We are a garden-tool brand, and a contract manufacturer builds our machines. Customers with sloping gardens ask for a battery robotic lawn mower with all wheels driven that needs no buried boundary wire.

1. We expect to sell 60,000 a year.
2. It keeps a lawn of 1,200 m², mown completely within a day. It runs 2.75 hours on a charge, drawing 45 W on average.
3. It cuts at least 180 mm wide. The cutting height is set from the phone, from 25 to 55 mm.
4. It drives straight up and down dry grass banks of 35 degrees, crosses 40 mm steps between lawn and path, and keeps its drive on uneven ground.
5. It turns without tearing the turf.
6. It is at most 650 mm long, 480 mm wide and 320 mm high, and weighs at most 17 kg. One person can carry it by two hand holds.
7. It finds its way by satellite and camera, and notices what it touches in front.
8. It stands outdoors in full sun from spring to autumn and is cleaned with a hose: IPX6.
9. It meets IEC 60335-2-107. We want a stop control on top, a removable key, and blades that stand still within 2 seconds of a stop or a lift.
10. It backs into our existing charging station. The station's two contacts are 35 mm apart, 216 mm above the ground, and give 25.6 V at 2 A. Its infrared beacon sits midway between them, at 185 mm.
11. The customer can change the battery with one screwdriver, and blades singly.
12. The maker has moulding, casting, pressing, machining, sheet-metal, rubber, finishing and electronics assembly in house or at regular suppliers, and buys in standard components.

The designer's answer:

**Climbing a bank and still turning**

The bank sets the drive. At the 17 kg limit, 35° pulls back with 17 × 9.81 × sin 35° = 96 N. On an 85 mm wheel radius that is 8.1 N m in all, or 2.0 N m a wheel if all four share it. They don't share it equally. With the centre of gravity an estimated 110 mm up and a 352 mm wheelbase, the rear pair carries 50% + 110 × tan 35° / 352 = 72% of the weight. A rear wheel may then have to give 2.9 N m, so I ask for 3 N m rated.

Driving only the rear pair, with castors in front, would need a grip of 0.70 / 0.72 = 0.97, which I don't trust grass to give. Four fixed driven wheels climb but scrub sideways in every turn. Steered front wheels need joints, actuators and room to swing beside the nose. I therefore drive all four and steer by the speed difference between the sides. The front wheels carry free rollers round their rims so that the nose can slide sideways. A roller touches the ground over 2 × asin(17/85) = 23° of the wheel and eight make a row, so one row leaves half the rim open. Two staggered rows cover 46° of each 45° pitch, which just closes it.

The price is paid across a slope, where only the rear tyres hold sideways. With half the weight on them and a grip of 0.8, the machine starts to slip near 22°. Steep banks must be driven straight up and down.

**A wheel with its drive inside**

Motors in the body would need shafts through a moving, sealed joint beside the blades, so each motor sits in its hub. A 67 mm outer-rotor motor gives 0.75 N m, far too little directly. One planetary stage with its carrier fixed to the axle, a 15-tooth sun and a 69-tooth ring gives 4.6 to 1. That is 3.45 N m before losses and about 3 after. The ring gear turns the wheel through dogs on the hub's end cover. At 60 rpm the mower does 2π × 0.085 = 0.53 m/s.

Suns, rings and carriers are sintered, since 240,000 a year of each repay the tools. The planets are moulded acetal, which runs quietly against steel. The shell turns on a 6903 bearing inboard and a 626 outboard. For a hard landing I take four times a wheel's static share, 150 N. If the outer row of rollers takes it alone, the outer bearing carries about 131 N, and the axle sees 131 × 24 / 50 = 63 MPa where it steps down to 8 mm. The carrier's 42 MPa of shear makes that 96 MPa, half the 190 at which 303 stainless yields; fatigue at the sharp step has to be worked out. The axle's stub is bored 8 mm, so the motor's lead leaves through it.

A rigid chassis would lift one driven wheel on any hump. The front wheels therefore hang on die-cast arms pivoted inside the nose, 129 mm from pivot to wheel, moving 5° down and 7° up: 27 mm. The spring has 2.5 mm wire and seven turns, 7.7 N/mm, and is fitted 5.5 mm short, so it stands at 42 N. A rubber stop takes the rest. The struts push up on a ribbed aluminium bridge across the nose. The rear axle stays rigid: its two stubs are clamped in a glass-filled nylon housing under the tail.

**Blades that move through a sealed floor**

One disc carries six swinging blades whose tips sweep 200 mm. A 300 mm disc would leave only about 20 mm from blade tip to side guard; this one leaves about 70 mm. Gross coverage is 0.53 × 0.200 × 9,900 s = 1,050 m² a charge, so a second run on the same day, after at least 6.1 / 2 = 3 h of charging, finishes the lawn with room for overlap. The 88 W motor drives the disc directly at 2800 rpm.

A magnet under each front arm shows when its wheel hangs, as it does in a lift. On a steep climb both wheels hang too, and wheel current alone would then have to tell a climb from a lift while the blades turn. The controller must therefore stop the disc whenever both arms hang, and the steepest banks are mown on the way down. It can't tell which of the two has ended, so the disc may start again only after the mower has driven for 5 s with both arms loaded. Held straight at full speed, it is by then 5 × 0.53 = 2.7 m away from whoever set it down. The model has neither rule yet: on a steep climb it goes by wheel current.

A bank mown only on the way down is driven twice. Two runs give 2 × 1,050 = 2,100 m², so they finish the 1,200 m² only if less than 900 m² of it is that steep, and overlap lowers that further.

The motor hangs in a nylon cup on two 8 mm rods, and a stepper with an 8 × 2 screw moves it 45 mm. The screw stands in line with the rods so that its pull can't cock the slide. One rod is pressed in and the other floats in slots, so moulding scatter in their spacing doesn't bind it. A sliding seal round the cup would collect grass, so a rolling rubber boot closes the floor.

The rest of the sealing follows from the hose. There is one chassis tub and one upper housing, both PC-ABS, with twelve screws and a silicone seal squeezed 0.6 mm. Boots close the arm openings and lip seals the hubs. Stop cap and key act by magnets through the closed housing. The white main and nose covers, the bumper face and the guards are ASA for the sun. The two covers have pegs that press into rubber bushes, and they pull off without tools.

Twelve 18650 cells, six pairs in series, give 21.6 V × 6.1 Ah = 132 Wh, or 2.9 h at 45 W. Ten cells would give 110 Wh and 2.4 h. The pack slides out at the rear behind a door with four screws.

The bumper face slides 4 mm on two posts, and Hall sensors read it. Its springs hold 23 N and take up about 0.12 J, while the mower at full speed carries 2.1 J. They are there for sensing; the beam behind takes the blow.

**Putting it together**

The hub motors are built and tested before their rollers or tyres go on. The arms enter the chassis from its sides; cutter, lift and boards go in from above. The front leads pass through the knuckles and enter the nose by split grommets, which close round the lead after its plug has gone through. The cutter's lead has slack for the stroke. The upper housing is completed separately and stands on edge beside the chassis while its four leads are plugged in. Covers, struts, bumper, disc and guards follow, and the battery, its door and the safety key come last.

**Check against the brief**

- Lawn and run time: 2.93 h by calculation, 0.18 h more than asked, and only with the cells' full nominal capacity; usable capacity, the 45 W average and a steep lawn within a day are to be tested; if they fall short, larger cells are needed.
- Cut: met, 200 mm wide and 20 to 65 mm high; setting the height from the phone is to be tested.
- Bank: torque not shown. It is 3 N m against 2.6 on a rear wheel at 15 kg and 2.9 at 17 kg with the wheel brakes, without the grass's drag, for which the motor must be sized; grip to be tested.
- Step: to be tested, with the cutter raised. The lowest fixed edge, on the side guards, is 46 mm up.
- Uneven ground: 27 mm of front wheel travel; to be tested.
- Turf: to be tested.
- Size and mass: met, 584 × 430 × 282 mm and 15 kg, which leaves 2 kg for the wheel brakes.
- Hand holds: to be tested. The strip of guard over each grip is only 8 mm high and relies on the bonded grip to stiffen it, and has to be worked out for 83 N.
- Navigation and touch: antenna, stereo cameras and bumper are provided; to be tested.
- IPX6 and sun: to be tested, and with them the cutter motor's heat inside the closed body.
- Standard: missed, as the mower can roll on a bank with its power off; the rest is to be tested, also with the disc's restart after a lift, and with a lift by the tail alone, which keeps the front arms loaded and leaves only the tilt sensor to notice it. That must allow 35°, so the tail can rise 352 × sin 35° = 202 mm with the blades turning; a rear lift sensor is needed. Stop button and removable key are provided. The disc and blades have about 6 × 10⁻⁴ kg m², so 0.3 N m stops them from 293 rad/s in 0.6 s of the 2 s allowed, without the motor's rotor.
- Charging station: positions met, with the contacts 35 mm apart at 216 mm and the window at 185 mm; docking to be tested.
- Battery and blades: met, four like screws and one screw a blade.

Three weak spots can hurt someone and must go before release: the disc's control on a climb, the lift by the tail, and rolling. There is no parking brake, so with its power off the mower can roll on a bank; each of the four wheels needs a brake that holds at 35° without current, as one pair alone lacks the grip. At 17 kg a brake must hold 2.9 N m at the wheel, or 2.9 / 4.6 = 0.63 N m at the rotor. Its room in the hub, the way for its wires through the axle and the current that keeps it open have to be worked out. Over 2.75 h the battery gives 132 / 2.75 = 48 W, which leaves only 3 W for all four. The model doesn't have these brakes.

The other weak spots stay open. The suspension has no damper, and needs one if it bounces in tests. A blow at a corner makes the bumper face rock instead of sliding square; the sensors must still read it. The strut bolt's tapped hole ends about 1.3 mm from the axle bore in each knuckle, so bolt and hole must get shorter. Several mouldings have steep shut-offs that will wear their tools and need replaceable inserts.

design.py (build123d, millimetres) builds the pieces and their assembly, and ends with product, the parts list, where each made piece names the folder of its shop programs. Its other words: bodies: what moves as one, the first standing still; joins: how the copies of a body hold; joints: a tree, each at 0 in the pose drawn; stops: copies that meet at the end of a range; couples: gears, screws, belts and cables; rolls: how it runs on the floor; springs: their two ends; cables: drawn only; order: each copy with the way it comes from, and how far; show: about six seconds of the product at work; along: threaded on before the wire is fixed; yearly: how many are made in a year; spec: the ratings, loads, sizes and flows of such a product; drives: what moves each axis; tools: tool points with their payload. Part 1 of 4:

FILE: design.py
"""All-wheel-drive robotic lawn mower with hub motors, omni front wheels and one cutting disc.
x points to its left, y to its rear, z up; the origin lies on the lawn under the disc.
An outline is a list of corners (x, y, radius), anticlockwise; a half outline is its +x side, from front to rear."""

import math
from functools import cache

from build123d import *


# Axes
WHEEL_R = 85
FRONT_Y, REAR_Y = -176, 176
FRONT_X, REAR_X = 116, 119  # where a hub motor's boss begins
PIVOT_X, PIVOT_Z = 42, 119  # suspension pivot inside the nose
DROOP, BUMP = 5, 7  # degrees of the suspension, 27 mm at the wheel
KNUCKLE_TOP = 137  # it stays under the spring's post while a hard landing squeezes the bump stop
CUT_Z, STROKE = 65, 45  # cutting height 20 to 65
BUMPER_TRAVEL, STOP_ANGLE = 4, 3.5

# Walls and screws
WALL, SKIN, FOIL = 2.5, 2.2, 1  # chassis and housing; covers; badges and windows
DRAFT, CORE_DRAFT, LEAD_IN = 1, 0.6, 0.5
PILOT = {2.9: 2.4, 3.5: 2.9, 4.2: 3.5}  # cored holes for thread-forming screws
CLEAR = {2.9: 3.3, 3.5: 4, 4.2: 4.8}

# Seam between chassis and housing: it rises to the rear and falls to each side
SEAM_Z, SEAM_RISE, SEAM_FALL = 176, 0.16, 0.13
RIM = [(49.5, -282, 8), (68.5, -125, 30), (73, -108, 10), (207, -52, 30), (203, 128, 25), (69, 220, 15), (50, 253, 8)]
BEAK = (46.3, -308, 24)  # the housing runs on over the bumper
LIP, GROOVE, GROOVE_TOP, LEDGE = 1.8, 4.9, 8, 12
SEAL_H, SEAL_SQUEEZE = 3, 0.6
TONGUE_TOP = GROOVE_TOP - SEAL_H + SEAL_SQUEEZE
CASE_SCREWS = [(30, -252, 133), (26, -148, 160)]  # from below, in the nose
TOP_SCREWS = [(93, -80, -67), (187.5, -24, 0), (188, 112, 0), (106, 173, 55)]  # from above, under the cover, with the angle of each notch
TOP_SEAT, TOP_BOSS = 13.5, 8  # their heads and the chassis' bosses, over the seam

# Chassis
TUB = [(45.5, -278, 5), (64, -125, 30), (68, -102, 14), (198, -47, 24), (198, 74, 6), (163, 74, 20), (99, 84, 6), (84, 141, 6), (68, 150, 4), (67, 208, 10), (46, 247.5, 5)]
NOSE_Z, TONGUE_Z, DECK_Z, BAY_Z = 76, 80, 104, 85.5
FLOOR = [(-300, TONGUE_Z), (-243, TONGUE_Z), (-241, NOSE_Z), (-128, NOSE_Z), (-100, DECK_Z), (270, DECK_Z), (270, 260), (-300, 260)]  # y, z
BAY_HALF, BAY_FRONT, BAY_LOW, BAY_HIGH = 40.5, 114, 89, 151  # the battery's tunnel at its closed end
ARM_WINDOW, BOOT_X = (34, 28, 6), 66.2
ARM_LAND, COLLAR_X, COLLAR_T = (9.9, 6.9), (50.5, 54.7), 2.4  # half axes of the arm's land, and the boot's collar on it
FRONT_GROMMET, REAR_GROMMET = (63.2, -133, 90), (55, REAR_Y)
GROMMET_D, SMALL_GROMMET_D = 14, 10  # the leads' plugs pass these holes
WALL_RIBS, TAIL_RIBS = (91, 112, 133, 154, 175), (190, 204)
SPEAKER_AT = (-114, 108)
VENT_AT = (-54, 152)
PLATE_SCREWS, NECK_HOLE = [(30, -214), (38, -136)], (56, -121, 91)
BUMPER_BOLT = (18, -261)
SHIELD_SCREWS = [(115, -66), (120, 69)]
GUARD_SCREWS = [(182, -40), (169, 9), (183, 59)]
AXLE_SCREWS, AXLE_BOSS_Z = [(32, 138), (34, 199)], 73
PIVOT_SCREWS, BRACKET_Z, BRACKET_T, BRACKET_GAP = (12, 36), 96, 2, 22.4
BRACKET_SIDE, BRACKET_HOLE = (50, 38, 4), 6.1  # half length, height and corner
ARM_W, ARM_H, PIVOT_BORE, STOP_PIN = 20, 14, 8, (22, 126.8)
TAIL_Z, DROP_X, MAGNET_SEAT, DROP_GAP = 114, 23, 6.1, 5.6  # under an arm's tail: its magnet, and the gap to the wheel-drop sensor
BOARD_X, BOARD_Y, BOARD_Z = 118, 13, 124
BOARD_W, BOARD_L, BOARD_T, BOARD_EDGE = 108, 104, 1.6, 5

# Top of the body: heights at five distances from the middle, one row each 50 along it
ROOF_X, ROOF_Y, ROOF_STEP = (0, 55, 110, 165, 220), -170, 50
ROOF = [(160, 150, 128, 105, 84), (192, 182, 159, 136, 114), (218, 209, 186, 164, 142), (237, 231, 212, 187, 160), (246, 242, 227, 200, 166),
        (250, 247, 235, 208, 171), (252, 249, 237, 209, 172), (252, 247, 231, 202, 166), (249, 243, 224, 194, 158), (242, 235, 214, 184, 148)]
BEVEL = 0.62  # the cover's border leans in by this much a millimetre
COVER_IN, COVER_Z, DOME_GAP = 6, 15.5, 5
DOME = [(50, -117.6, 5), RIM[3], RIM[4], (66, 222, 10)]
TAIL = [(150, -10, 0), (150, 164.4, 0), RIM[5], RIM[6]]
PANEL = [(50, 95, 0), (76, 124, 20), (90, 152, 40), (97, 225, 0), (97, 270, 0)]
KEYPAD = [(30, 49, 12), (52, 57, 12), (65, 84, 8), (40, 142, 10)]
KEYPAD_Z, KEYS = 239.5, [(37, 65), (47, 84)]
STOP_CAP = [(15, 68, 3), (35, 104, 5), (22, 130, 5)]
STOP_Y, STOP_TOP, KEY_HALF, KEY_Y, KEY_END = 104, 258, 10, 75, 82
STOP_POCKET = [(21.5, 51, 1), (21.5, 74, 3), (38.5, 104, 7), (24, 133, 7)]
STOP_LOW, STOP_CEILING, STOP_HINGE, STOP_PIVOT_D, STOP_MAGNET_Y = 244, 246, (59, 244.2), 3.2, 121
COVER_PEGS = [(95, -45, 188), (160, 10, 183), (120, 125, 218)]
PEG_D, PEG_WELL, BUSH_H = 6, 11, 6
RAIN_PIN, RAIN_ISLAND = (4, 19, 241.5), [(8, 11, 2), (13, 27, 2)]  # a drop bridges the 2.6 between the two heads
TAIL_STUD, PANEL_SEAM = (56, 203, 248), [(73, 110, 0), (39, 216, 10)]
ELECTRODE = [(0, -16), (1.2, -16), (1.48, -15.4), (1.48, 0), (2.7, 0), (2.7, 2.1), (2.3, 2.5), (0, 2.5)]  # r, z

# Nose
NOSE_TILT, NOSE_AT = 20.5, (-231, 166)  # the lower edge of the nose cover
NOSE_COVER = [(41.3, -301, 16), (61.5, -134, 3), (49, -124.5, 3)]
NOSE_PEGS = [(0, -262, 147), (22, -192, 158), (-22, -192, 158)]
POST_X, POST_Y, BRIDGE_DOWN, BRIDGE_DEEP = 95, -173, 3.5, 9
BRIDGE = [(56, -60, 3), (119, -9, 18), (113, 21, 18), (63, 39, 3)]
BRIDGE_SCREWS = [(40, -205), (40, -152)]
SPRING_TOP, SPRING_FOOT = -3, -72  # along the strut, from the bridge's top
STUB_SCREW_X, STRUT_THREAD = FRONT_X - 20, (12, 13.6)  # depth of thread and of drill
FOOT_FACE, FOOT_T, STRUT_BOLT = -153, 6, 90  # where the spring foot lies on the knuckle, and the height of its bolt
LAMP_Y, LAMP_Z, LAMP_LEAN, LAMP_GROMMET_Y = -163, 206.5, 23, -143
TOWER = [(64.5, -137, 12), (72, -12, 24)]
TOWER_Z, TOWER_LEAN, TOWER_TOP, TOWER_RISE = 150, 0.23, (-122, 208), 0.21

# Camera
PEDESTAL = [(50, -122, 7), (50, -33, 9)]
PEDESTAL_SCREWS = [(33, -113), (41, -42)]
NECK = [(26, -106, 6), (26, -56, 6)]
HEAD_Z, HEAD_FRONT, HEAD_DEEP = 237, -106, 57
HEAD = [(30, 0, 30), (57.5, 7.5, 5), (59, 26, 4), (29, 35.5, 90)]  # half of its face, from the bottom up
LENS_X, LENS_UP = 45, 17
HEAD_SCREWS = [(15, -95), (15, -68)]
CLIP_Y, CAP_PEGS = -87, [(16, -101), (10, -58)]
CAMERA_LEAD_Y, TOWER_LEAD_Y = -76, -73.5

# Bumper
BUMPER_HALF, BUMPER_Z, BUMPER_H, BUMPER_Y, BUMPER_DEEP = 215, 97.5, 49, -304, 19
BUMPER_POSTS, BUMPER_MAGNET, BUMPER_TAB, BUMPER_NOTCH = 110, 25, 167, 87
BUMPER_SLEEVE, SLEEVE_D, SLEEVE_BORE = 7, 13, 7.9
BUMPER_FLOAT = 1  # each way: the left post locates the face, the right one floats in a slot
TAB_NOTCH = 13  # the face's tabs run free in the beam

# Side guards, axle housing
GUARD_X, GUARD_FLOOR, SHIELD_Z = 214, 57, 101.5
GUARD_PLATE = [(-99, 46, 5), (90, 46, 5), (78, 114, 5), (50, 114, 2), (44, 109, 2), (-44, 109, 2), (-51, 121, 3), (-93, 121, 5)]  # y, z
GUARD_TRAY = [(174, -42, 6), (213.6, -85, 0), (213.6, 65, 0), (174, 66, 6)]
GRIP = [(-81, 58, 6), (58, 58, 6), (56, 105, 6), (-76, 105, 6)]  # y, z
BADGE = [(-23, 111, 2), (68, 111, 2), (68, 148, 2), (-21, 126, 4)]  # y, z
DRUM_R, DRUM_END, CAP_END = 29, 110, 78
CLAMP_X, CLAMP_Y = (86, 98), 23  # the inner screws go in from below, the outer from above

# Hub motor, along its own axis from the tip of the boss
MODULE, SUN_TEETH, PLANET_TEETH, RING_TEETH, BACKLASH = 1, 15, 27, 69, 0.12
PLANET_R = MODULE * (SUN_TEETH + PLANET_TEETH) / 2
GEAR_W, SUN_SPIGOT, SUN_BORE, RING_R = 9, (19.05, 2.8), 8.6, 37.93  # the ring gear floats in the shell
SUN_LUGS, RING_DOGS = (24, 4), (6.2, 2)  # across and width; width and height
STUB_D, STUB_L, STUB_FLAT = 16, 33, (-30.5, -14.5, 6.5)
WAVE_H = 0.7  # working height of the washer that preloads the wheel's bearings
SHELL_R, SHELL_BORE, SHOULDER_Z, MOUTH_Z, CLAMP_Z = 41.5, 38, 30, 75, 80
LUG_R, LUG_D, LUG_ANGLE = 42.5, 7, 11.25
STATOR_Z, BELL_Z, GEAR_Z, CARRIER_Z, END_BEARING_Z = 28, 48, 61, 70.5, 79
CAP_SCREW_R, CAP_SEAT_Z, CAP_Z = 32, 86.5, 94
SHELL_FLANGE, SHELL_SEATS = [(48.6, 27), (49, SHOULDER_Z)], (7.2, 9, 16.6)  # end of the seal's seat, ends of the bearing's
HUB_BEARING_R, SMALL_BEARING_R, MAGNET_R = 29.99 / 2, 18.99 / 2, 33.5  # press seats of bearings 6903, and 6800 and 626
SPIGOT_R, O_RING_GROOVE = SHELL_BORE - 0.05, (36.4, 71.4, 74)  # O-ring 72 x 2
HUB_THREAD, WHEEL_THREAD = (8.5, 10), (9.2, 11)  # depth of thread and of drill

# Omni wheel and rear tyre
ROLLERS, ROLLER_R, ROLLER_L, ROLLER_PIN = 8, 68, 38, (4, 50)
ROWS_Z, STAR_SCREW_R = (37, 73), 48.5
LUGS, CARCASS_R, BARREL_R = 9, 78.5, 66.3

# Cutter and lift
DISC_R, BLADE_R, BLADE = 87, 75, (37, 19, 0.6)
BLADE_HOLES, BLADE_EYE, BLADE_BEVEL, HUB_SCREW_R = 12, 5.4, 20, 14
CUP_R, CUP_FLOOR, CUP_TOP, MOTOR_SCREW_R = 30, 89.5, 182, 19
ROD_X, ROD_SEAT, SCREW_Y, LIFT_Z, GUIDE_BORE, GUIDE_ENDS = 30, 114, 45, 190, 10, (160, 189)
RODS = [(ROD_X, SCREW_Y), (-ROD_X, SCREW_Y)]  # in line with the lead screw, whose pull so cannot cock the slide
ROD_L, ROD_DEEP, ROD_SLOT = 90, 7.5, (9.3, 8.1)  # the left rod is pressed in, the right one floats in two slots
LIFT_POSTS = [(44, -30), (48, 44)]
COLLAR_R, COLLAR_TOP, CUFF_Z, ROLL_Z = 39, 114, 115, 84  # the deck's collar for the cutter's boot; the boot's cuff and the foot of its fold
SHAFT_D, SHAFT_END = 10, (8, 3)  # the cutter's shaft; diameter and flat of its end
TIE_W, TIE_T = 3.6, 1.2  # cable ties

# Battery and tail
PACK_Y, PACK_HALF, PACK_L, PACK_Z, PACK_H = 186, 39.8, 138, 89.2, 46
CELL_PITCH, PACK_SCREW = 19.6, (33, 64)
FRAME_HALF, FRAME_LOW, FRAME_HIGH, FRAME_DEEP = 47, 77, 236, 11
PLUG_HALF, PLUG_H, DOOR_SEAT, DOOR_TOP = 15, 10, 7, 163
GASKET, DOOR_GAP, DOOR_STOP_D, DOOR_SINK = 2, 1.3, 5.6, 0.8  # the foam, free and squeezed
FRAME_SCREWS, DOOR_SCREWS = [(39, 172), (39, 198)], [(30, 82.5), (30, 157.5)]
CONTACT_X, CONTACT_Z, BEACON_Z, DRAIN_X = 17.5, 216, 185, 28
DOOR_RIBS, TAIL_HOLES = range(-36, 37, 12), [(52, 219), (57, 210)]
TAIL_LEADS = [(CONTACT_X, 202), (-CONTACT_X, 202), (0, BEACON_Z)]
KEYBOARD_Z, KEYBOARD_SCREWS = 232.8, [(51, 70), (44, 114)]
ANTENNA_Y, ANTENNA_Z, ANTENNA_SCREW = 192, 234, 32


def tan(degrees):
    return math.tan(math.radians(degrees))


def polar(r, degrees):
    return r * math.cos(math.radians(degrees)), r * math.sin(math.radians(degrees))


def whole(half):
    """The outline of which this is the +x side."""
    return [*half, *[(-x, y, r) for x, y, r in reversed(half)]]


def pairs(places):
    """Each place, and its twin on the other side."""
    return [(side * x, *rest) for x, *rest in places for side in (1, -1)]


def oblong(w, l, r=0, at=(0, 0)):
    return [(at[0] + i * w / 2, at[1] + j * l / 2, r) for i, j in ((1, -1), (1, 1), (-1, 1), (-1, -1))]


def corners(outline):
    """Each corner with the directions into it and out of it."""
    spots = [Vector(p[0], p[1]) for p in outline]
    for k, p in enumerate(outline):
        yield spots[k], p[2] if len(p) > 2 else 0, (spots[k] - spots[k - 1]).normalized(), (spots[(k + 1) % len(spots)] - spots[k]).normalized()


def inset(outline, by):
    """The outline moved inward, with its radii."""
    moved = []
    for p, r, a, b in corners(outline):
        q = p + Vector(-a.Y - b.Y, a.X + b.X) * (by / (1 + a.dot(b)))
        moved.append((q.X, q.Y, r and max(r - by * math.copysign(1, a.cross(b).Z), 0.5)))
    return moved


def loop(outline, height=0):
    """The outline as a wire, at a height or on a sloping plane height(x, y)."""
    lift = lambda p: Vector(p.X, p.Y, height(p.X, p.Y) if callable(height) else height)
    ends, arcs, edges = [], [], []
    for p, r, a, b in corners(outline):
        half = math.acos(max(-1, min(1, a.dot(b)))) / 2
        start, end = lift(p - a * r * math.tan(half)), lift(p + b * r * math.tan(half))
        ends.append((start, end))
        if not r:
            arcs.append([])
        elif callable(height):
            arcs.append([Edge.make_bezier(start, lift(p), end, weights=[1, math.cos(half), 1])])
        else:
            arcs.append([Edge.make_three_point_arc(start, lift(p + (b - a).normalized() * (r / math.cos(half) - r)), end)])
    for k, arc in enumerate(arcs):
        edges += [*arc, Edge.make_line(ends[k][1], ends[(k + 1) % len(ends)][0])]
    return Wire(edges)


def oval(a, b, height):
    return Wire.make_ellipse(a, b, Plane.XY.offset(height))


def slab(outline, *levels):
    """A solid through the outline at each level (inset, height)."""
    return Solid.make_loft([loop(inset(outline, by), height) for by, height in levels], ruled=True)


def prism(outline, z0, z1, draft=0, by=0):
    """The outline, inset at z0, extruded to z1; draft narrows it on the way."""
    if not draft:
        return Solid.extrude(Face(loop(inset(outline, by), z0)), (0, 0, z1 - z0))
    return slab(outline, (by, z0), (by + abs(z1 - z0) * tan(draft), z1))


def across(outline, x0, x1, draft=0, by=0):
    """An outline in y and z, extruded along x."""
    return Plane.YZ.location * prism(outline, x0, x1, draft, by)


def along(outline, y0, y1, draft=0, by=0):
    """An outline in x and z, extruded along y."""
    return Plane.XZ.location * prism(outline, -y0, -y1, draft, by)


def block(x0, x1, y0, y1, z0, z1):
    return Solid.make_box(abs(x1 - x0), abs(y1 - y0), abs(z1 - z0), Plane((min(x0, x1), min(y0, y1), min(z0, z1))))


def pin(d, z0, z1, at=(0, 0), draft=0):
    """A round boss or hole, d across at z0; draft narrows it toward z1."""
    plane, length = Plane((at[0], at[1], z0), x_dir=(1, 0, 0), z_dir=(0, 0, z1 - z0)), abs(z1 - z0)
    return Solid.make_cone(d / 2, d / 2 - length * tan(draft), length, plane) if draft else Solid.make_cylinder(d / 2, length, plane)


def pin_x(d, x0, x1, at, draft=0):
    return Plane.YZ.location * pin(d, x0, x1, at, draft)


def pin_y(d, y0, y1, at, draft=0):
    return Plane.XZ.location * pin(d, -y0, -y1, at, draft)


def pilot(screw, mouth, end, at):
    """The cored hole for a thread-forming screw."""
    return pin(PILOT[screw] + 0.1, mouth, end, at, CORE_DRAFT)


def pilot_y(screw, mouth, end, at):
    return pin_y(PILOT[screw] + 0.1, mouth, end, at, CORE_DRAFT)


def waisted(d, z0, z1, at=(0, 0)):
    """A bore that two core pins form, d across where they meet."""
    return Pos(*at) * turned([(0, z0), (d / 2 + (z1 - z0) / 2 * tan(CORE_DRAFT), z0), (d / 2, (z0 + z1) / 2), (d / 2 + (z1 - z0) / 2 * tan(CORE_DRAFT), z1), (0, z1)])


def rib(a, b, z0, z1, thick=1.6, draft=0.6):
    """A rib from a to b that stands on z0; thick is taken at its tip."""
    way = Vector(b[0] - a[0], b[1] - a[1])
    grow = abs(z1 - z0) * tan(draft)
    return Pos((a[0] + b[0]) / 2, (a[1] + b[1]) / 2) * Rot(0, 0, math.degrees(math.atan2(way.Y, way.X))) * slab(oblong(way.length, thick), (-grow, z0), (0, z1))


def section(profile):
    """The half section (r, z, radius) of a round piece, as a face beside the z axis."""
    return Plane.XZ * Face(loop(profile))


def turned(profile):
    return Solid.revolve(section(profile), 360, Axis.Z)


def tapped_hole(d, core, thread, drilled):
    """A blind hole that goes down from z = 0, with the drill's point."""
    return turned([(0, 1), (0, -drilled - 0.3 * core), (core / 2, -drilled), (core / 2, -thread), (d / 2, -thread), (d / 2, 1)])


def around(shape, count, start=0):
    return [Rot(0, 0, start + k * 360 / count) * shape for k in range(count)]


def both(shape):
    return [shape, shape.mirror(Plane.YZ)]


def seam(up):
    return lambda x, y: SEAM_Z + up + SEAM_RISE * y - SEAM_FALL * abs(x)


def gabled(half, *levels):
    """A solid through a half outline and its mirror image, at each level (inset, height over the seam)."""
    sides = [inset(whole(half), by)[:len(half)] for by, _ in levels]
    left = Solid.make_loft([loop([(0, s[0][1], 0), *s, (0, s[-1][1], 0)], seam(up)) for s, (_, up) in zip(sides, levels)], ruled=True)
    return left.fuse(left.mirror(Plane.YZ))


def over_seam(low, high):
    return gabled([(300, -400, 0), (300, 400, 0)], (0, low), (0, high))


@cache
def roof(down):
    """All that lies under the top of the body, less a depth taken square to it."""
    wires = []
    for j, row in enumerate(ROOF):
        y, before, after = ROOF_Y + j * ROOF_STEP, max(j - 1, 0), min(j + 1, len(ROOF) - 1)
        points = []
        for i, x in enumerate(ROOF_X):
            inner, outer = max(i - 1, 0), min(i + 1, len(row) - 1)
            fall = (row[outer] - row[inner]) / (ROOF_X[outer] - ROOF_X[inner]) if i else 0
            rise = (ROOF[after][i] - ROOF[before][i]) / (ROOF_STEP * (after - before))
            points.append((x, y, row[i] - down * math.hypot(1, fall, rise)))
        points = [(-x, y, z) for x, y, z in reversed(points[1:])] + points
        feet = [points[-1], (ROOF_X[-1], y, 40), (-ROOF_X[-1], y, 40), points[0]]
        wires.append(Wire([Edge.make_spline(points, parameters=list(range(len(points)))), *[Edge.make_line(a, b) for a, b in zip(feet, feet[1:])]]))
    return Solid.make_loft(wires)


def nose_z(y):
    return NOSE_AT[1] + (y - NOSE_AT[0]) * tan(NOSE_TILT)


def tower_top(up):
    return lambda x, y: TOWER_TOP[1] + up + TOWER_RISE * (y - TOWER_TOP[0])


def bridge_z(y):
    return nose_z(y) - BRIDGE_DOWN


def well(d, floor, mouth, at, wall):
    """A pocket for a screw head or a boss, grown by a wall."""
    return pin(d + 2 * wall, floor + math.copysign(wall, floor - mouth), mouth, at, -0.7)


def gear_loop(teeth, tip, root, thicker, start=0):
    """Involute teeth of 20 degrees, the first centred on the angle start."""
    pitch = MODULE * teeth / 2
    base, inv = pitch * math.cos(math.radians(20)), lambda a: math.tan(a) - a
    half = lambda r: math.degrees((math.pi * MODULE / 2 + thicker) / (2 * pitch) + inv(math.radians(20)) - inv(math.acos(min(base / r, 1))))
    low, edges = max(root, base), []
    for k in range(teeth):
        a, b = start + k * 360 / teeth, start + (k + 1) * 360 / teeth
        up, down = [[polar(r, a + side * half(r)) for r in (low, (low + tip) / 2, tip)] for side in (-1, 1)]
        foot = [down[0], *([polar(root, a + half(low)), polar(root, b - half(low))] if low > root else []), polar(low, b - half(low))]
        edges += [Edge.make_three_point_arc(*up), Edge.make_line(up[2], down[2]), Edge.make_three_point_arc(*down[::-1]), *[Edge.make_line(p, q) for p, q in zip(foot, foot[1:])]]
    return Wire(edges)


BRIDGE_PLACE = Pos(0, POST_Y, bridge_z(POST_Y)) * Rot(NOSE_TILT, 0, 0)
LAMP_PLACE = Pos(0, LAMP_Y, LAMP_Z) * Rot(90 - LAMP_LEAN, 0, 0)
TAIL_PLACE = Pos(0, TUB[-1][1] - DECK_Z * tan(DRAFT), 0) * Rot(-DRAFT, 0, 0)  # the chassis' rear wall is y = 0
TOWER_GROMMET = Plane((0, TOWER_LEAD_Y, tower_top(-WALL / 2)(0, TOWER_LEAD_Y)), x_dir=(1, 0, 0), z_dir=(0, -TOWER_RISE, 1)).location
LAMP_WINDOW = [(23, -8.5, 5), (18, 8, 4), (-18, 8, 4), (-23, -8.5, 5)]
LAMP_LENS, LENS_T = inset(LAMP_WINDOW, -0.9), 1.5
LAMP, LAMP_SEAT = (32, 11, 8), LAMP_PLACE * Pos(0, 0, -SKIN - LENS_T - 5)  # the lamp stands on the spring bridge, 1 behind its lens


# ---------------------------------------------------------------- Chassis and housing

@cache
def chassis_form(wall):
    """The outside of the chassis, or with a wall the room in it."""
    top = TONGUE_TOP + wall
    with BuildPart() as form:
        add(slab(whole(TUB), (wall + (DECK_Z - 70) * tan(DRAFT), 70), (wall - (240 - DECK_Z) * tan(DRAFT), 240)))
        add(across(FLOOR, -250, 250, by=wall), mode=Mode.INTERSECT)
        add(over_seam(1, 150), mode=Mode.SUBTRACT)
        add(gabled(RIM, (LIP + 0.45 + wall, wall - 3), (LIP + 0.28 + wall, top)))
        add([well(9, z - WALL, 60, (x, y), wall) for x, y, z in pairs(CASE_SCREWS)], mode=Mode.SUBTRACT)
    return form.part


def battery_bay():
    """The battery's tunnel with the window for its plug, as the rear slide forms it."""
    bay = along(oblong(2 * BAY_HALF, BAY_HIGH - BAY_LOW, 4, (0, (BAY_LOW + BAY_HIGH) / 2)), BAY_FRONT, 300, -0.5)
    return bay.fuse(block(-PLUG_HALF, PLUG_HALF, BAY_FRONT - 5, BAY_FRONT + 1, PACK_Z + PACK_H - PLUG_H, PACK_Z + PACK_H))


def rear_wall_holes():
    spots = [*[(CLEAR[3.5] + 0.2, p) for p in pairs(FRAME_SCREWS)], *[(SMALL_GROMMET_D, p) for p in TAIL_LEADS]]
    return [pin_y(d, 243, 300, at) for d, at in spots]


def side_wall_holes():
    return [across(oblong(*ARM_WINDOW, (FRONT_Y, PIVOT_Z)), 52, 240), pin_x(GROMMET_D, 56, 240, FRONT_GROMMET[1:])]


def board_screws():
    return [(side * BOARD_X + x, BOARD_Y + y) for side in (1, -1) for x, y, _ in oblong(BOARD_W - 2 * BOARD_EDGE, BOARD_L - 2 * BOARD_EDGE)]


def top_screws():
    """Each screw under the cover, with the height of the seam there."""
    return [((x, y), seam(0)(x, y)) for x, y, _ in pairs(TOP_SCREWS)]


def rod_seats(d, mouth, floor):
    """A hole for the left guide rod, and a slot for the right one."""
    return [pin(d, mouth, floor, RODS[0]), prism(oblong(*ROD_SLOT, 4, RODS[1]), mouth, floor)]


def make_chassis():
    floor, nose_floor = DECK_Z + 1, NOSE_Z + 1
    front_y = lambda x: TUB[2][1] + (x - TUB[2][0]) * (TUB[3][1] - TUB[2][1]) / (TUB[3][0] - TUB[2][0])
    with BuildPart() as chassis:
        add(chassis_form(0))
        add([r for y in TAIL_RIBS for r in both(rib((66, y), (74, y), seam(-1.5)(70, y), DECK_Z + 0.5, 1.2, 0.5))])
        add(chassis_form(WALL), mode=Mode.SUBTRACT)
        # ribs on the front wall
        add([r for x in WALL_RIBS for r in both(rib((x, front_y(x) - 3), (x, front_y(x) + 1), seam(-1.5)(x, front_y(x)), DECK_Z + 0.5, 1.6))])
        # battery tunnel
        tunnel = whole([(44, BAY_FRONT - WALL - 0.5, 4), (44, 270, 0)])
        add(slab(tunnel, (1.5, BAY_Z), (0.3, BAY_Z + 1.5), (0, floor), (0.5, BAY_HIGH + 2.1), (2, BAY_HIGH + 3.6)) & TAIL_PLACE * block(-60, 60, -200, -0.4, 0, 200))
        add([pin(9, AXLE_BOSS_Z, BAY_Z + 1, at, -1) for at in pairs(AXLE_SCREWS)])
        # collar for the cutter's boot, seats of the guide rods, posts of the lift bridge
        add(pin(2 * (COLLAR_R + WALL), COLLAR_TOP, floor, draft=-CORE_DRAFT))
        add([pin(13, ROD_SEAT, floor, at, -1) for at in RODS])
        add([post for at in pairs(LIFT_POSTS) for post in (pin(7.5, LIFT_Z, LIFT_Z - 16, at, -DRAFT), pin(11, LIFT_Z - 14, floor, at, -0.7))])
        # bosses of the top screws: four on hollow posts, four on the shelf over the rear wheels
        on_posts, on_shelf = top_screws()[:4], top_screws()[4:]
        add([pin(8.5, z + TOP_BOSS, z - 2, at, -DRAFT) for at, z in top_screws()])
        add([pin(11, z - 1.5, floor, at, -0.7) for at, z in on_posts] + [pin(8.6, z - 1.9, z - 6.5, at, DRAFT) for at, z in on_shelf])
        # floor ribs
        add([r for a, b in (((56, 0), (194.5, 0)), ((62, -92), (62, 144)), ((0, 84), (94, 84)), ((0, -70), (104, -70))) for r in both(rib(a, b, floor, DECK_Z + 12, 1.4))])
        # bosses for the boards and the pivot bracket
        add([pin(6.2, BOARD_Z, floor, at, -0.6) for at in board_screws()])
        add([pin(8.5, BRACKET_Z, nose_floor, (side * x, FRONT_Y), -1) for x in PIVOT_SCREWS for side in (1, -1)])
        add([rib((-48, FRONT_Y + y), (48, FRONT_Y + y), nose_floor, BRACKET_Z) for y in (-7.5, 7.5)])
        add([r for x in PIVOT_SCREWS for r in both(rib((x, FRONT_Y - 24), (x, FRONT_Y + 24), nose_floor, BRACKET_Z))])
        # blind bosses for what is screwed on from below
        below = [*[(at, NOSE_Z) for at in pairs(PLATE_SCREWS)], *[(at, DECK_Z) for at in pairs(SHIELD_SCREWS + GUARD_SCREWS)]]
        add([pin(8.5, z + 15, z + 1, at, -1) for at, z in below])
        add([pin(7, DECK_Z + 8, floor, at, -1) for at in pairs(TAIL_HOLES)] + [pin(6.5, NECK_HOLE[2] + 2, NOSE_Z, at, -1) & across(FLOOR, -99, 99, by=1) for at in pairs([NECK_HOLE[:2]])])
        add([pin(13, TONGUE_Z + 14.5, TONGUE_Z + 1, at, -1) for at in pairs([BUMPER_BOLT])])
        holes = [pilot(4.2, z - 1, z + 13, at) for at, z in below] + [pilot(4.2, DECK_Z - 1, DECK_Z + 6, at) for at in pairs(TAIL_HOLES)]
        holes += [pin(7, TONGUE_Z - 1, TONGUE_Z + 12, at) for at in pairs([BUMPER_BOLT])] + [pilot(4.2, NOSE_Z, z, (x, y)) for x, y, z in pairs([NECK_HOLE])]
        holes += [pilot(4.2, AXLE_BOSS_Z - 1, AXLE_BOSS_Z + 12.5, at) for at in pairs(AXLE_SCREWS)]
        holes += [pin(CLEAR[4.2], z - 5, z + 1, (x, y)) for x, y, z in pairs(CASE_SCREWS)]
        holes += [pilot(4.2, z + TOP_BOSS + 1, z - 4, at) for at, z in top_screws()] + [well(6.4, z - 6.5, DECK_Z - 1, at, 0) for at, z in on_posts]
        holes += [pilot(2.9, BOARD_Z + 1, DECK_Z + WALL, at) for at in board_screws()]
        holes += [pilot(4.2, BRACKET_Z + 1, BRACKET_Z - 16, (side * x, FRONT_Y)) for x in PIVOT_SCREWS for side in (1, -1)]
        holes += [hole for at in pairs(LIFT_POSTS) for hole in (pilot(3.5, LIFT_Z + 1, LIFT_Z - 14, at), well(6.4, LIFT_Z - 16.5, DECK_Z - 1, at, 0))]
        holes += rod_seats(7.92, ROD_SEAT + 1, ROD_SEAT - ROD_DEEP)
        holes += [pin(GROMMET_D, DECK_Z - 1, DECK_Z + 4, at) for at in pairs([REAR_GROMMET])] + [pin(5, DECK_Z - 1, DECK_Z + 4, VENT_AT)]
        holes += [pin(2 * COLLAR_R, COLLAR_TOP + 1, DECK_Z - 1, draft=-DRAFT)]
        holes += [pin(2, 165, 190, (SPEAKER_AT[0] + 4.5 * i, SPEAKER_AT[1] + 4.5 * j)) for i in range(-2, 3) for j in range(-2, 3)]
        add(holes, mode=Mode.SUBTRACT)
        add([battery_bay(), *rear_wall_holes(), *[h for hole in side_wall_holes() for h in both(hole)]], mode=Mode.SUBTRACT)
    return chassis.part


def make_case_seal():
    """Its back grips the housing's groove. It tapers toward the chassis' tongue, so that the groove has room for it when it is squeezed."""
    middle, low = (LIP + GROOVE) / 2, GROOVE_TOP - SEAL_H
    with BuildPart() as seal:
        add(gabled(RIM, (middle - 0.4, low), (middle - 1.6, GROOVE_TOP)))
        add(gabled(RIM, (middle, low - 1), (middle + 2, GROOVE_TOP + 1)), mode=Mode.SUBTRACT)
    return seal.part


def bevelled(half, by, foot, knee):
    """A body that stands on the seam and leans in from its knee."""
    return gabled(half, (by, foot), (by + 0.03 * (knee - foot), knee), (by + 0.03 * (knee - foot) + BEVEL * 56, knee + 56))


def tower(by, up):
    levels = [(by + TOWER_LEAN * (z - TOWER_Z), z) for z in (140, 236)]
    return slab(whole(TOWER), *levels) & slab(oblong(400, 400), (0, lambda x, y: 100), (0, tower_top(up)))


def screw_notch(x, y, turn, wall):
    """The notch in the dome's border that a top screw stands in."""
    z = seam(TOP_SEAT)(x, y)
    return Pos(x, y) * Rot(0, 0, turn) * prism([(-5, -5, 4.5), (24, -5, 0), (24, 5, 0), (-5, 5, 4.5)], z - wall, z + 40, -DRAFT, -wall)


@cache
def housing_top(wall):
    """What stands on the housing's ledge: dome, tail, tower and nose. With a wall, the room in them."""
    foot = LEDGE - 2 - wall
    front, rear = NOSE_AT[0], -131.5
    recess = BRIDGE_DOWN + BRIDGE_DEEP + 1.5
    side = [(-330, 100), (-90, 100), (-90, 206), (-122, 205), (rear + 0.4, nose_z(rear) - 0.4), (rear, nose_z(rear) - recess), (front + 3.5, nose_z(front + 3.5) - recess), (front - 0.5, nose_z(front - 0.5) - 0.4), (-330, nose_z(-330) - 0.4)]
    with BuildPart() as top:
        add(gabled([BEAK, (67.4, -134, 6), (56, -104, 0)], (4.3 + wall, foot), (7.3 + wall, 70)) & across(side, -90, 90, by=wall))
        add(tower(wall, -wall) & over_seam(foot, 150))
        add((bevelled(DOME, COVER_IN + 4.5 + 1.15 * wall, foot, COVER_Z + 1) & roof(DOME_GAP + wall)) - slab(oblong(90, 40, 0, (0, -48)), (-wall, tower_top(-wall - 1)), (-wall - 1, tower_top(20))))
        add(bevelled(TAIL, 4 + 1.15 * wall, foot, LEDGE + 1) & roof(wall) & prism(whole(PANEL), 190, 260, 0.7, wall))
        add([pin(9, TAIL_STUD[2], 234, at, -3) for at in pairs([TAIL_STUD[:2]]) if not wall])
        add(prism(whole(RAIN_ISLAND), RAIN_PIN[2] - wall, 230, -DRAFT, wall))
        add(prism(whole(KEYPAD), KEYPAD_Z - wall, 270, -1, -wall - 0.3), mode=Mode.SUBTRACT)
        add(prism(oblong(8, 44, 0, (0, KEYPAD[0][1] - 21)), KEYPAD_Z - wall, 250, -3, -wall), mode=Mode.SUBTRACT)  # drain of the stop cap's pocket
        add([well(PEG_WELL, z, z + 25, (x, y), wall) for x, y, z in pairs(COVER_PEGS) + NOSE_PEGS], mode=Mode.SUBTRACT)
        add([notch for screw in TOP_SCREWS for notch in both(screw_notch(*screw, wall))], mode=Mode.SUBTRACT)
        add(pin(14 + 2 * wall, bridge_z(LAMP_GROMMET_Y) - 15 - wall, 196, (0, LAMP_GROMMET_Y), -1), mode=Mode.SUBTRACT)
    return top.part


def beak_slot(wall):
    return prism(oblong(50, 20, 3, (0, BEAK[1] - 1)), 135 - wall, 150, -5, -wall)


def make_housing():
    long_rim = [BEAK, *RIM[1:]]
    with BuildPart() as housing:
        add(gabled(long_rim, (0, 0), (0.2, 7), (3.6, LEDGE)))
        add(housing_top(0))
        add([beak_slot(0), prism(whole([(38.5, -296.5, 11), (41.5, -277.3, 1)]), 130, 160, -DRAFT) & over_seam(LEDGE - 0.5, 60)], mode=Mode.SUBTRACT)
        beak_room = (gabled([BEAK, (50.9, -270, 0)], (2.2, -1), (2.4, 6.5), (5, LEDGE - 3)) & block(-60, 60, -330, RIM[0][1] - 2.4, 100, 200)) - beak_slot(WALL)
        room = housing_top(WALL) - block(-60, 60, -330, RIM[0][1] + GROOVE + 2.4, 100, 200)
        add([room, beak_room, gabled(RIM, (GROOVE + 1.3, -1), (GROOVE + 1.5, LEDGE - 2.8))], mode=Mode.SUBTRACT)
        add(gabled(RIM, (LIP - 0.05, -1), (LIP + 0.1, GROOVE_TOP)) - gabled(RIM, (GROOVE + 0.1, 2), (GROOVE - 0.1, GROOVE_TOP + 1)), mode=Mode.SUBTRACT)
        # bosses that hang from the roof
        hanging = [pin(8.5, z, 255, (x, y), -0.6) for x, y, z in pairs(CASE_SCREWS)]
        hanging += [pin(7, tower_top(-11)(x, y), 255, (x, y), -1) for x, y in pairs(PEDESTAL_SCREWS)]
        hanging += [pin(6.5, ANTENNA_Z, 255, (side * ANTENNA_SCREW, ANTENNA_Y), -1) for side in (1, -1)]
        hanging += [pin(d, z - 13, 255, (x, y), -1) for d, place in ((6, RAIN_PIN), (8, TAIL_STUD)) for x, y, z in pairs([place])]
        hanging += [r for x, y in BRIDGE_SCREWS for r in both(rib((x - 4, y), (66, y), bridge_z(y) - 8, bridge_z(y) - 24, 1.8))]
        add(Part(hanging) & housing_top(WALL / 2).fuse(gabled(RIM, (7, -40), (7, LEDGE - 1.5))))
        add([pin(9, z + TOP_BOSS, z + TOP_SEAT - 1, at, -DRAFT) for at, z in top_screws()])
        add([boss for at in pairs(KEYBOARD_SCREWS) for boss in (pin(6.5, KEYBOARD_Z + BOARD_T, KEYPAD_Z - 1, at, -1), pin(6.3, KEYPAD_Z + 5, KEYPAD_Z - 1, at, -1))])
        # seats of the spring bridge, of the stop cap's spring and of its pivots
        add([pin(9, bridge_z(y) - 3, bridge_z(y) - 13, (x, y), -1) for x, y in pairs(BRIDGE_SCREWS)])
        add([pin(9.2, bridge_z(y) - 12, bridge_z(y) - 19, (x, y), 1) for x, y in pairs(BRIDGE_SCREWS)])
        add(pin(10.6, KEYPAD_Z - 1, KEYPAD_Z + 3, (0, STOP_Y), 1) - pin(7.4, KEYPAD_Z + 4, KEYPAD_Z, (0, STOP_Y), 1))
        saddle = prism(oblong(3.4, 8, 0.5, (18.3, STOP_HINGE[0])), KEYPAD_Z - 1, STOP_CEILING - 0.2, DRAFT)
        add(both(saddle - across(oblong(STOP_PIVOT_D + 0.3, 10, 1.6, (STOP_HINGE[0], STOP_HINGE[1] - STOP_PIVOT_D / 2 + 4.9)), 15, 22)))
        holes = (Part([pilot(4.2, z - 1, z + 32, (x, y)) for x, y, z in pairs(CASE_SCREWS)]) & housing_top(WALL).fuse(gabled(RIM, (7, -40), (7, LEDGE - 1.5)))).solids()
        holes += [pin(CLEAR[4.2], z + TOP_BOSS - 1, z + TOP_SEAT + 1, at) for at, z in top_screws()]
        holes += [pilot(3.5, tower_top(1.5)(x, y), tower_top(-9)(x, y), (x, y)) for x, y in pairs(PEDESTAL_SCREWS)]
        holes += [pilot(4.2, bridge_z(y), bridge_z(y) - 17, (x, y)) for x, y in pairs(BRIDGE_SCREWS)]
        holes += [pilot(2.9, KEYBOARD_Z, KEYBOARD_Z + BOARD_T + 8.5, at) for at in pairs(KEYBOARD_SCREWS)]
        holes += [pilot(2.9, ANTENNA_Z - 1, ANTENNA_Z + 12, (side * ANTENNA_SCREW, ANTENNA_Y)) for side in (1, -1)]
        holes += [pin(3, 225, 255, (x, y)) for x, y, _ in pairs([RAIN_PIN, TAIL_STUD])]
        holes += ((prism(whole(PANEL_SEAM), 230, 260) & block(-80, 80, PANEL_SEAM[0][1] + 4, 230, 230, 260)) - prism(whole(PANEL_SEAM), 229, 261, by=1.2) - roof(0.5)).solids()
        holes += [pin(10, KEYPAD_Z - 4, KEYPAD_Z + 1, at) for at in pairs(KEYS)]
        holes += [pin(SMALL_GROMMET_D, 165, 190, (0, LAMP_GROMMET_Y)), TOWER_GROMMET * pin(GROMMET_D, -4, 4), pin(9.1, KEYPAD_Z - 0.8, KEYPAD_Z + 1, (0, KEY_Y))]
        add(holes, mode=Mode.SUBTRACT)
    return housing.part


# ---------------------------------------------------------------- Covers and keys

@cache
def cover_form(wall):
    with BuildPart() as form:
        add(bevelled(DOME, COVER_IN + 1.15 * wall, COVER_Z - wall, COVER_Z + 2.5 - 0.3 * wall) & roof(wall))
    return form.part


def make_main_cover():
    notch = slab(whole([(100, -135, 0), (100, -97, 0), (73, -95, 9), (55, -27, 8)]), (0, 150), (-2, 260))
    with BuildPart() as cover:
        add(cover_form(0))
        add(cover_form(SKIN), mode=Mode.SUBTRACT)
        add(Part([pin(PEG_D, z, 255, (x, y), -CORE_DRAFT) for x, y, z in pairs(COVER_PEGS)]) & roof(SKIN / 2))
        add(Part([pin(3.2, z - 1, z + 25, (x, y), CORE_DRAFT) for x, y, z in pairs(COVER_PEGS)]) & roof(SKIN + 0.3), mode=Mode.SUBTRACT)
        add([notch, prism(whole(PANEL), 150, 260, by=-0.4), prism(whole(KEYPAD), 150, 260, by=-0.5), prism(whole(RAIN_ISLAND), 230, 260, by=-0.6)], mode=Mode.SUBTRACT)
    return cover.part


@cache
def nose_cover_form(wall):
    """A crowned plate with the headlight's pod on it."""
    wires = []
    for y, half, crown in ((-310, 44, 1.5), (-270, 49, 4), (-230, 54, 5.5), (-190, 58, 6), (-150, 63, 6), (-110, 68, 5)):
        z = nose_z(y) + 2.2 - 1.07 * wall
        feet = [(half, y, z), (half, y, 100), (-half, y, 100), (-half, y, z)]
        wires.append(Wire([Edge.make_three_point_arc(feet[3], (0, y, z + crown), feet[0]), *[Edge.make_line(a, b) for a, b in zip(feet, feet[1:])]]))
    pod = []
    for y, foot, shoulder, top in ((-175, 33, 19, 213.5), (-150, 38, 21, 218.5), (-118, 52, 26, 223.5)):
        low = nose_z(y) - 3
        pod.append(Plane.XZ.location * loop(inset(whole([(foot, low, 0), (shoulder, top, 7)]), wall), -y))
    with BuildPart() as form:
        add(Solid.make_loft(wires))
        add(Solid.make_loft(pod) & LAMP_PLACE * block(-80, 80, -80, 80, -100, -wall))
        add(slab(whole(NOSE_COVER), (wall, lambda x, y: nose_z(y) - wall), (wall + 0.6, lambda x, y: nose_z(y) + 30)), mode=Mode.INTERSECT)
    return form.part


def lamp_opening():
    """The headlight's opening, as the front slide forms it."""
    squashed = [(x, LAMP_Z + y * math.cos(math.radians(LAMP_LEAN)), r) for x, y, r in LAMP_WINDOW]
    return along(squashed, LAMP_Y + 8, -340, by=0.2) & LAMP_PLACE * block(-40, 40, -120, 120, -SKIN - 0.3, 200)


def make_nose_cover():
    under = [(-280, 140), (-180, 140), (-180, nose_z(-180)), (-280, nose_z(-280))]
    with BuildPart() as cover:
        add(nose_cover_form(0))
        add(nose_cover_form(SKIN), mode=Mode.SUBTRACT)
        add(Part([pin(PEG_D, z, z + 35, (x, y), -CORE_DRAFT) for x, y, z in NOSE_PEGS]) & nose_cover_form(SKIN / 2).fuse(across(under, -30, 30)))
        add([pin(3.2, z - 1, nose_z(y) + 4, (x, y), CORE_DRAFT) for x, y, z in NOSE_PEGS] + [lamp_opening()], mode=Mode.SUBTRACT)
    return cover.part

def make_cover_bush():
    """Its waist grips a cover's peg with about 20 N."""
    tight, wide, outside = PEG_D / 2 - 0.2, PEG_D / 2 + 0.5, PEG_WELL / 2 + 0.3
    with BuildPart() as bush:
        with BuildSketch(Plane.XZ):
            Polygon((wide, 0), (outside - 0.6, 0), (outside, 1.5), (outside, BUSH_H - 1.5), (outside - 0.6, BUSH_H), (wide, BUSH_H), (tight, BUSH_H - 2), (tight, 2), align=None)
        revolve(axis=Axis.Z)
    return bush.part


def make_lamp_lens():
    with BuildPart() as lens:
        with BuildSketch():
            add(Face(loop(LAMP_LENS)))
        extrude(amount=LENS_T)
    return lens.part


def make_keypad():
    top = roof(0)
    with BuildPart() as keypad:
        add(prism(whole(KEYPAD), KEYPAD_Z, 260, DRAFT) & top)
        # a bonded wall parts the dry room of the keys from the stop cap's pocket, which drains forward
        add((prism(whole(KEYPAD), KEYPAD_Z - 1, 260, DRAFT, 2) & roof(1.8)) - prism(whole(STOP_POCKET), KEYPAD_Z - 2, 261, -DRAFT, -1.7), mode=Mode.SUBTRACT)
        add([prism(whole(STOP_POCKET), KEYPAD_Z - 1, STOP_CEILING, DRAFT), block(-4, 4, KEYPAD[0][1] - 1, STOP_POCKET[0][1] + 1, KEYPAD_Z - 1, KEYPAD_Z + 1.5)], mode=Mode.SUBTRACT)
        keys = [Plane(point, z_dir=normal) for at in pairs(KEYS) for point, normal in top.find_intersection_points(Axis((*at, 270), (0, 0, -1)))[:1]]
        add([key * turned([(0, -1), (6.8, -1), (6.2, 0.6), (5.3, 0.6), (5, 0.25), (0, 0.5)]) for key in keys])
        add(Part([pin(2.6, KEYBOARD_Z + BOARD_T + 5.2, 260, at, -0.6) for at in pairs(KEYS)]) & roof(1.2))  # plungers of the keys
        add(prism(whole(STOP_CAP), STOP_CEILING - 1, 260, -3, -0.45), mode=Mode.SUBTRACT)
    return keypad.part


def make_stop_cap():
    """It swings on two pivots ahead of it; the flange round its rear half stops it both ways."""
    (y, z), inner = STOP_HINGE, STOP_TOP - 2
    notch = lambda wall: prism(oblong(2 * KEY_HALF + 0.8, 40, 1, (0, KEY_END - 19.6)), STOP_LOW - 4, 262, -DRAFT, -wall)
    arm = [(y - 1.7, z - 1.7, 1), (y + 10, z - 2.7, 0), (y + 13, z - 0.2, 0), (y + 13, z + 1.65, 0), (y - 1.7, z + 1.65, 1)]
    with BuildPart() as cap:
        add(slab(whole(STOP_CAP), (0, STOP_LOW), (0.2, STOP_TOP - 3.5), (3.5, STOP_TOP)))
        add(prism(whole(STOP_CAP), STOP_LOW, STOP_CEILING, by=-2) & block(-50, 50, STOP_Y, 140, STOP_LOW, STOP_CEILING))
        add(notch(0), mode=Mode.SUBTRACT)
        add([*both(across(arm, 11, 16.2)), *both(pin_x(STOP_PIVOT_D, 16, 20, STOP_HINGE))])
        add(slab(whole(STOP_CAP), (1.95, STOP_LOW - 3.5), (2.2, STOP_TOP - 4.3), (4.4, inner)) - notch(2), mode=Mode.SUBTRACT)
        add([rib((-5.2, STOP_Y), (5.2, STOP_Y), inner + 1, inner - 4), rib((0, STOP_Y - 5.2), (0, STOP_Y + 5.2), inner + 1, inner - 4)])  # seat of the spring
        add(pin(9.5, STOP_LOW + 0.2, inner + 1, (0, STOP_MAGNET_Y), -1))  # seat of the magnet
        add([pin(6.05, STOP_LOW - 1, STOP_LOW + 3.2, (0, STOP_MAGNET_Y)), pin(4.5, STOP_LOW, inner, (0, STOP_MAGNET_Y), 1)], mode=Mode.SUBTRACT)
    return cap.part


KEY_LIP = 253.8  # a finger lifts the key by its lip, over the keypad


def make_safety_key():
    body = oblong(2 * KEY_HALF, KEY_END - STOP_CAP[0][1], 2, (0, KEY_Y))
    head = oblong(2 * KEY_HALF, KEY_END - STOP_CAP[0][1] + 2, 2, (0, KEY_Y - 1))
    with BuildPart() as key:
        add([slab(body, (0.3, KEYPAD_Z), (0.05, KEY_LIP)), slab(head, (0, KEY_LIP), (0.05, STOP_TOP - 2), (1.5, STOP_TOP - 0.5))])
        add([prism(oblong(3, 9.6, 0.9, (x, KEY_Y)), KEYPAD_Z - 1, STOP_TOP - 3.2, 0.7) for x in (6.3, -6.3)], mode=Mode.SUBTRACT)
        add([pin(6.05, KEYPAD_Z - 1, KEYPAD_Z + 3, (0, KEY_Y)), pin(5.4, KEYPAD_Z, STOP_TOP - 2.8, (0, KEY_Y), 0.7)], mode=Mode.SUBTRACT)  # seat of its magnet
    return key.part


def make_badge():
    with BuildPart() as badge:
        with BuildSketch():
            add(Face(loop(BADGE)))
        extrude(amount=FOIL)
    return badge.part


def make_rain_pin():
    with BuildPart() as electrode:
        with BuildSketch(Plane.XZ):
            Polygon(*ELECTRODE, align=None)
        revolve(axis=Axis.Z)
    return electrode.part


# ---------------------------------------------------------------- Camera

def pedestal_form(wall):
    return slab(whole(NECK), (wall, 200), (wall + 1.2, HEAD_Z - wall))


def make_pedestal():
    over = lambda up: slab(oblong(200, 300), (0, tower_top(up)), (0, lambda x, y: 300))
    with BuildPart() as pedestal:
        add(slab(whole(PEDESTAL), (0, tower_top(0)), (0.04, tower_top(2)), (1.1, tower_top(3))))
        add(pedestal_form(0) & over(1))
        for x, front, rear in ((34, -104, -38), (39.5, -105, -52), (45, -116, -52)):  # cooling fins
            fin = slab(oblong(3, rear - front, 0, (x, (front + rear) / 2)), (0, tower_top(2)), (0.5, tower_top(9)))
            add(both(fin & across([(front - 2, 200), (rear + 4, 200), (rear - 4, 240), (front + 12, 240)], 0, 60)))
        add([pin(10.5, tower_top(4.2)(x, y), 200, (x, y), -3) & over(0.5) for x, y in pairs(PEDESTAL_SCREWS)])
        add(pedestal_form(WALL), mode=Mode.SUBTRACT)
        add([pin(7.6, tower_top(2.5)(x, y), 240, (x, y), -3) for x, y in pairs(PEDESTAL_SCREWS)], mode=Mode.SUBTRACT)
        add([pin(CLEAR[3.5], 200, 240, at) for at in pairs(PEDESTAL_SCREWS)] + [pin(CLEAR[2.9], 230, 240, at) for at in pairs(HEAD_SCREWS)] + [pin(GROMMET_D + 5, 230, 240, (0, CAMERA_LEAD_Y))], mode=Mode.SUBTRACT)
    return pedestal.part


def head_outline():
    return [(x, HEAD_Z + z, r) for x, z, r in whole(HEAD)]


def head_form(wall):
    """Its floor stays level; roof and sides step in at a seam, and close in toward the rear."""
    wires = []
    for deep, narrow, low in ((-wall, 0, 0), (HEAD_DEEP - 16, 1.2, 1), (HEAD_DEEP - 15.7, 1.8, 1.5), (HEAD_DEEP - wall, 9, 4)):
        half = [(HEAD[0][0] - narrow, wall and deep * tan(0.6), HEAD[0][2]), (HEAD[1][0] - narrow, HEAD[1][1] + low / 2, HEAD[1][2]), *[(x - narrow, z - low, r) for x, z, r in HEAD[2:]]]
        wires.append(Plane.XZ.location * loop(inset([(x, HEAD_Z + z, r) for x, z, r in whole(half)], wall), -HEAD_FRONT - deep))
    return Solid.make_loft(wires, ruled=True)


def head_holes():
    return [pilot(2.9, HEAD_Z - 2, HEAD_Z + 7.6, at) for at in pairs(HEAD_SCREWS)] + [pin(GROMMET_D, HEAD_Z - 2, HEAD_Z + 4, (0, CAMERA_LEAD_Y))]


def make_camera_housing():
    rear, board = HEAD_FRONT + HEAD_DEEP, HEAD_FRONT + 13 + BOARD_T
    with BuildPart() as head:
        add(head_form(0))
        add(head_form(2), mode=Mode.SUBTRACT)
        add([along(oblong(5, 8, 0, (x, HEAD_Z + 5)), -99, rear - 1, -0.5) for x in (15, -15)])  # rails for its screws
        add([pin_y(5.4, board, rear - 1, (x, HEAD_Z + LENS_UP + 3), -0.6) for x in (26, -26)])  # posts of the board
        add(both(along([(57, 255.5), (59.3, 255.5), (59.3, 256.2), (57, 260.5)], CLIP_Y - 1.2, CLIP_Y + 1.2)))  # barbs for the cap
        add([r for x in (41, 44, 47) for r in both(along(oblong(1.3, 2.2, 0, (x, HEAD_Z + (x - HEAD[0][0]) * HEAD[1][1] / (HEAD[1][0] - HEAD[0][0]))), HEAD_FRONT, HEAD_FRONT + 9, DRAFT))])  # ribs under its cheeks
        add([pilot_y(2.9, board - 1, board + 16, (x, HEAD_Z + LENS_UP + 3)) for x in (26, -26)] + head_holes(), mode=Mode.SUBTRACT)
    return head.part


def make_camera_window():
    with BuildPart() as window:
        add(Plane.XZ.location * slab(head_outline(), (0.6, -HEAD_FRONT), (0.62, 1.2 - HEAD_FRONT), (1.4, 2 - HEAD_FRONT)))
        add([pin_y(16, HEAD_FRONT - 1, HEAD_FRONT - 2.7, (x, HEAD_Z + LENS_UP), 20) for x in (LENS_X, -LENS_X)])
        add(along(whole([(22, HEAD_Z + 1.6, 0), (17, HEAD_Z + 6.5, 1)]), HEAD_FRONT - 1, HEAD_FRONT - 2.7))
        add([pin_y(12.1, HEAD_FRONT + 1, HEAD_FRONT - 4, (x, HEAD_Z + LENS_UP)) for x in (LENS_X, -LENS_X)] + [pin_y(5.1, HEAD_FRONT + 1, HEAD_FRONT - 4, (0, HEAD_Z + LENS_UP))], mode=Mode.SUBTRACT)
    return window.part


def cap_form(wall):
    """Rows from front to rear: y, half width of the ridge, its height, height at the side."""
    wires = []
    for y, ridge, high, side in ((-112, 29, 276, 265.5), (-67, 20, 282, 266), (-40, 14, 272, 261)):
        half = [(100, 240, 0), (100, side - 3, 0), (70, side - 3, 0), (ridge + 9, min(high - 2, 275.5 if y < -50 else 270), 0), (ridge, high, 0)]
        wires.append(Plane.XZ.location * loop([(x, z - wall * (z > 240), r) for x, z, r in whole(half)], -y))
    return Solid.make_loft(wires, ruled=True)


def cap_windows():
    return block(57, 75, CLIP_Y - 1.5, CLIP_Y + 1.5, 255.5, 261)


def make_camera_cap():
    with BuildPart() as cap:
        add(cap_form(0) & prism(whole([(62, -110, 2), (62, -66, 10), (56, -44, 2)]), 250, 290))
        add(cap_form(1.8), mode=Mode.SUBTRACT)
        add(both(slab(oblong(1.6, 22, 0, (59.4, CLIP_Y)), (0, 253), (-0.15, 266))))
        add((Part([pin(2, 262, 285, at, -CORE_DRAFT) for at in pairs(CAP_PEGS)]) & cap_form(0.9)) - Pos(0, 0, 0.05) * head_form(0))  # it stands on the head by these
        add(both(cap_windows()), mode=Mode.SUBTRACT)
    return cap.part


# ---------------------------------------------------------------- Bumper

def bumper_form(wall):
    half = lambda w, h, r: inset(oblong(2 * w, h, r, (0, BUMPER_Z)), wall)
    rows = [(-wall, BUMPER_HALF, BUMPER_H, 7), (2, BUMPER_HALF - 0.1, BUMPER_H - 0.08 - 0.04 * wall, 7), (BUMPER_DEEP - 9 - 0.4 * wall, BUMPER_HALF - 6, BUMPER_H - 1.5, 8), (BUMPER_DEEP - 2.5 - 0.7 * wall, BUMPER_HALF - 13, BUMPER_H - 8, 8), (BUMPER_DEEP - wall, BUMPER_HALF - 22, BUMPER_H - 17, 7)]
    return Solid.make_loft([Plane.XZ.location * loop(half(w, h, r), deep - BUMPER_Y) for deep, w, h, r in rows], ruled=True)


def make_bumper_face():
    front, web = BUMPER_Y - BUMPER_DEEP + 1, BUMPER_Y + BUMPER_TRAVEL
    with BuildPart() as face:
        add(bumper_form(0))
        add(bumper_form(WALL), mode=Mode.SUBTRACT)
        add(prism(whole([(BUMPER_NOTCH - 6, BUMPER_Y - 5, 2), (BUMPER_NOTCH + 2, BUMPER_Y + 1, 0)]), BUMPER_Z + 15, BUMPER_Z + 30), mode=Mode.SUBTRACT)
        add([along(oblong(10, 1.8, 0, (x, BUMPER_Z - BUMPER_H / 2 + 1.9)), web + 2, BUMPER_Y - 3, -CORE_DRAFT) for x in (BUMPER_TAB, -BUMPER_TAB)])
        add([along(oblong(1.3, 36, 0, (x, BUMPER_Z)), BUMPER_Y - 9, front - 0.2, -0.6) & bumper_form(1) for x in range(-175, 176, 50) if abs(x) > 30])  # ribs
        add([pin_y(7.6, web + BUMPER_SLEEVE, front, (x, BUMPER_Z), -CORE_DRAFT) for x in (BUMPER_POSTS, -BUMPER_POSTS)])  # guide posts
        add([pin_y(9, web + 16, front, (x, BUMPER_Z), -CORE_DRAFT) for x in (BUMPER_MAGNET, -BUMPER_MAGNET)])  # magnet posts
        add([pilot_y(4.2, web + BUMPER_SLEEVE + 1, front + 2, (x, BUMPER_Z)) for x in (BUMPER_POSTS, -BUMPER_POSTS)], mode=Mode.SUBTRACT)
        add([hole for x in (BUMPER_MAGNET, -BUMPER_MAGNET) for hole in (pin_y(6.05, web + 17, web + 13, (x, BUMPER_Z)), pin_y(5, web + 14, front + 2, (x, BUMPER_Z), CORE_DRAFT))], mode=Mode.SUBTRACT)
    return face.part


def post_guides(d, y0, y1, draft):
    """A boss or hole at each guide post: round on the left, drawn out across the bumper on the right."""
    with BuildSketch(Plane.XZ.offset(-y0)) as slot:
        with Locations((-BUMPER_POSTS, BUMPER_Z)):
            SlotCenterToCenter(2 * BUMPER_FLOAT, d)
    return [pin_y(d, y0, y1, (BUMPER_POSTS, BUMPER_Z), draft), extrude(slot.sketch, y0 - y1, taper=draft, mode=Mode.PRIVATE)]
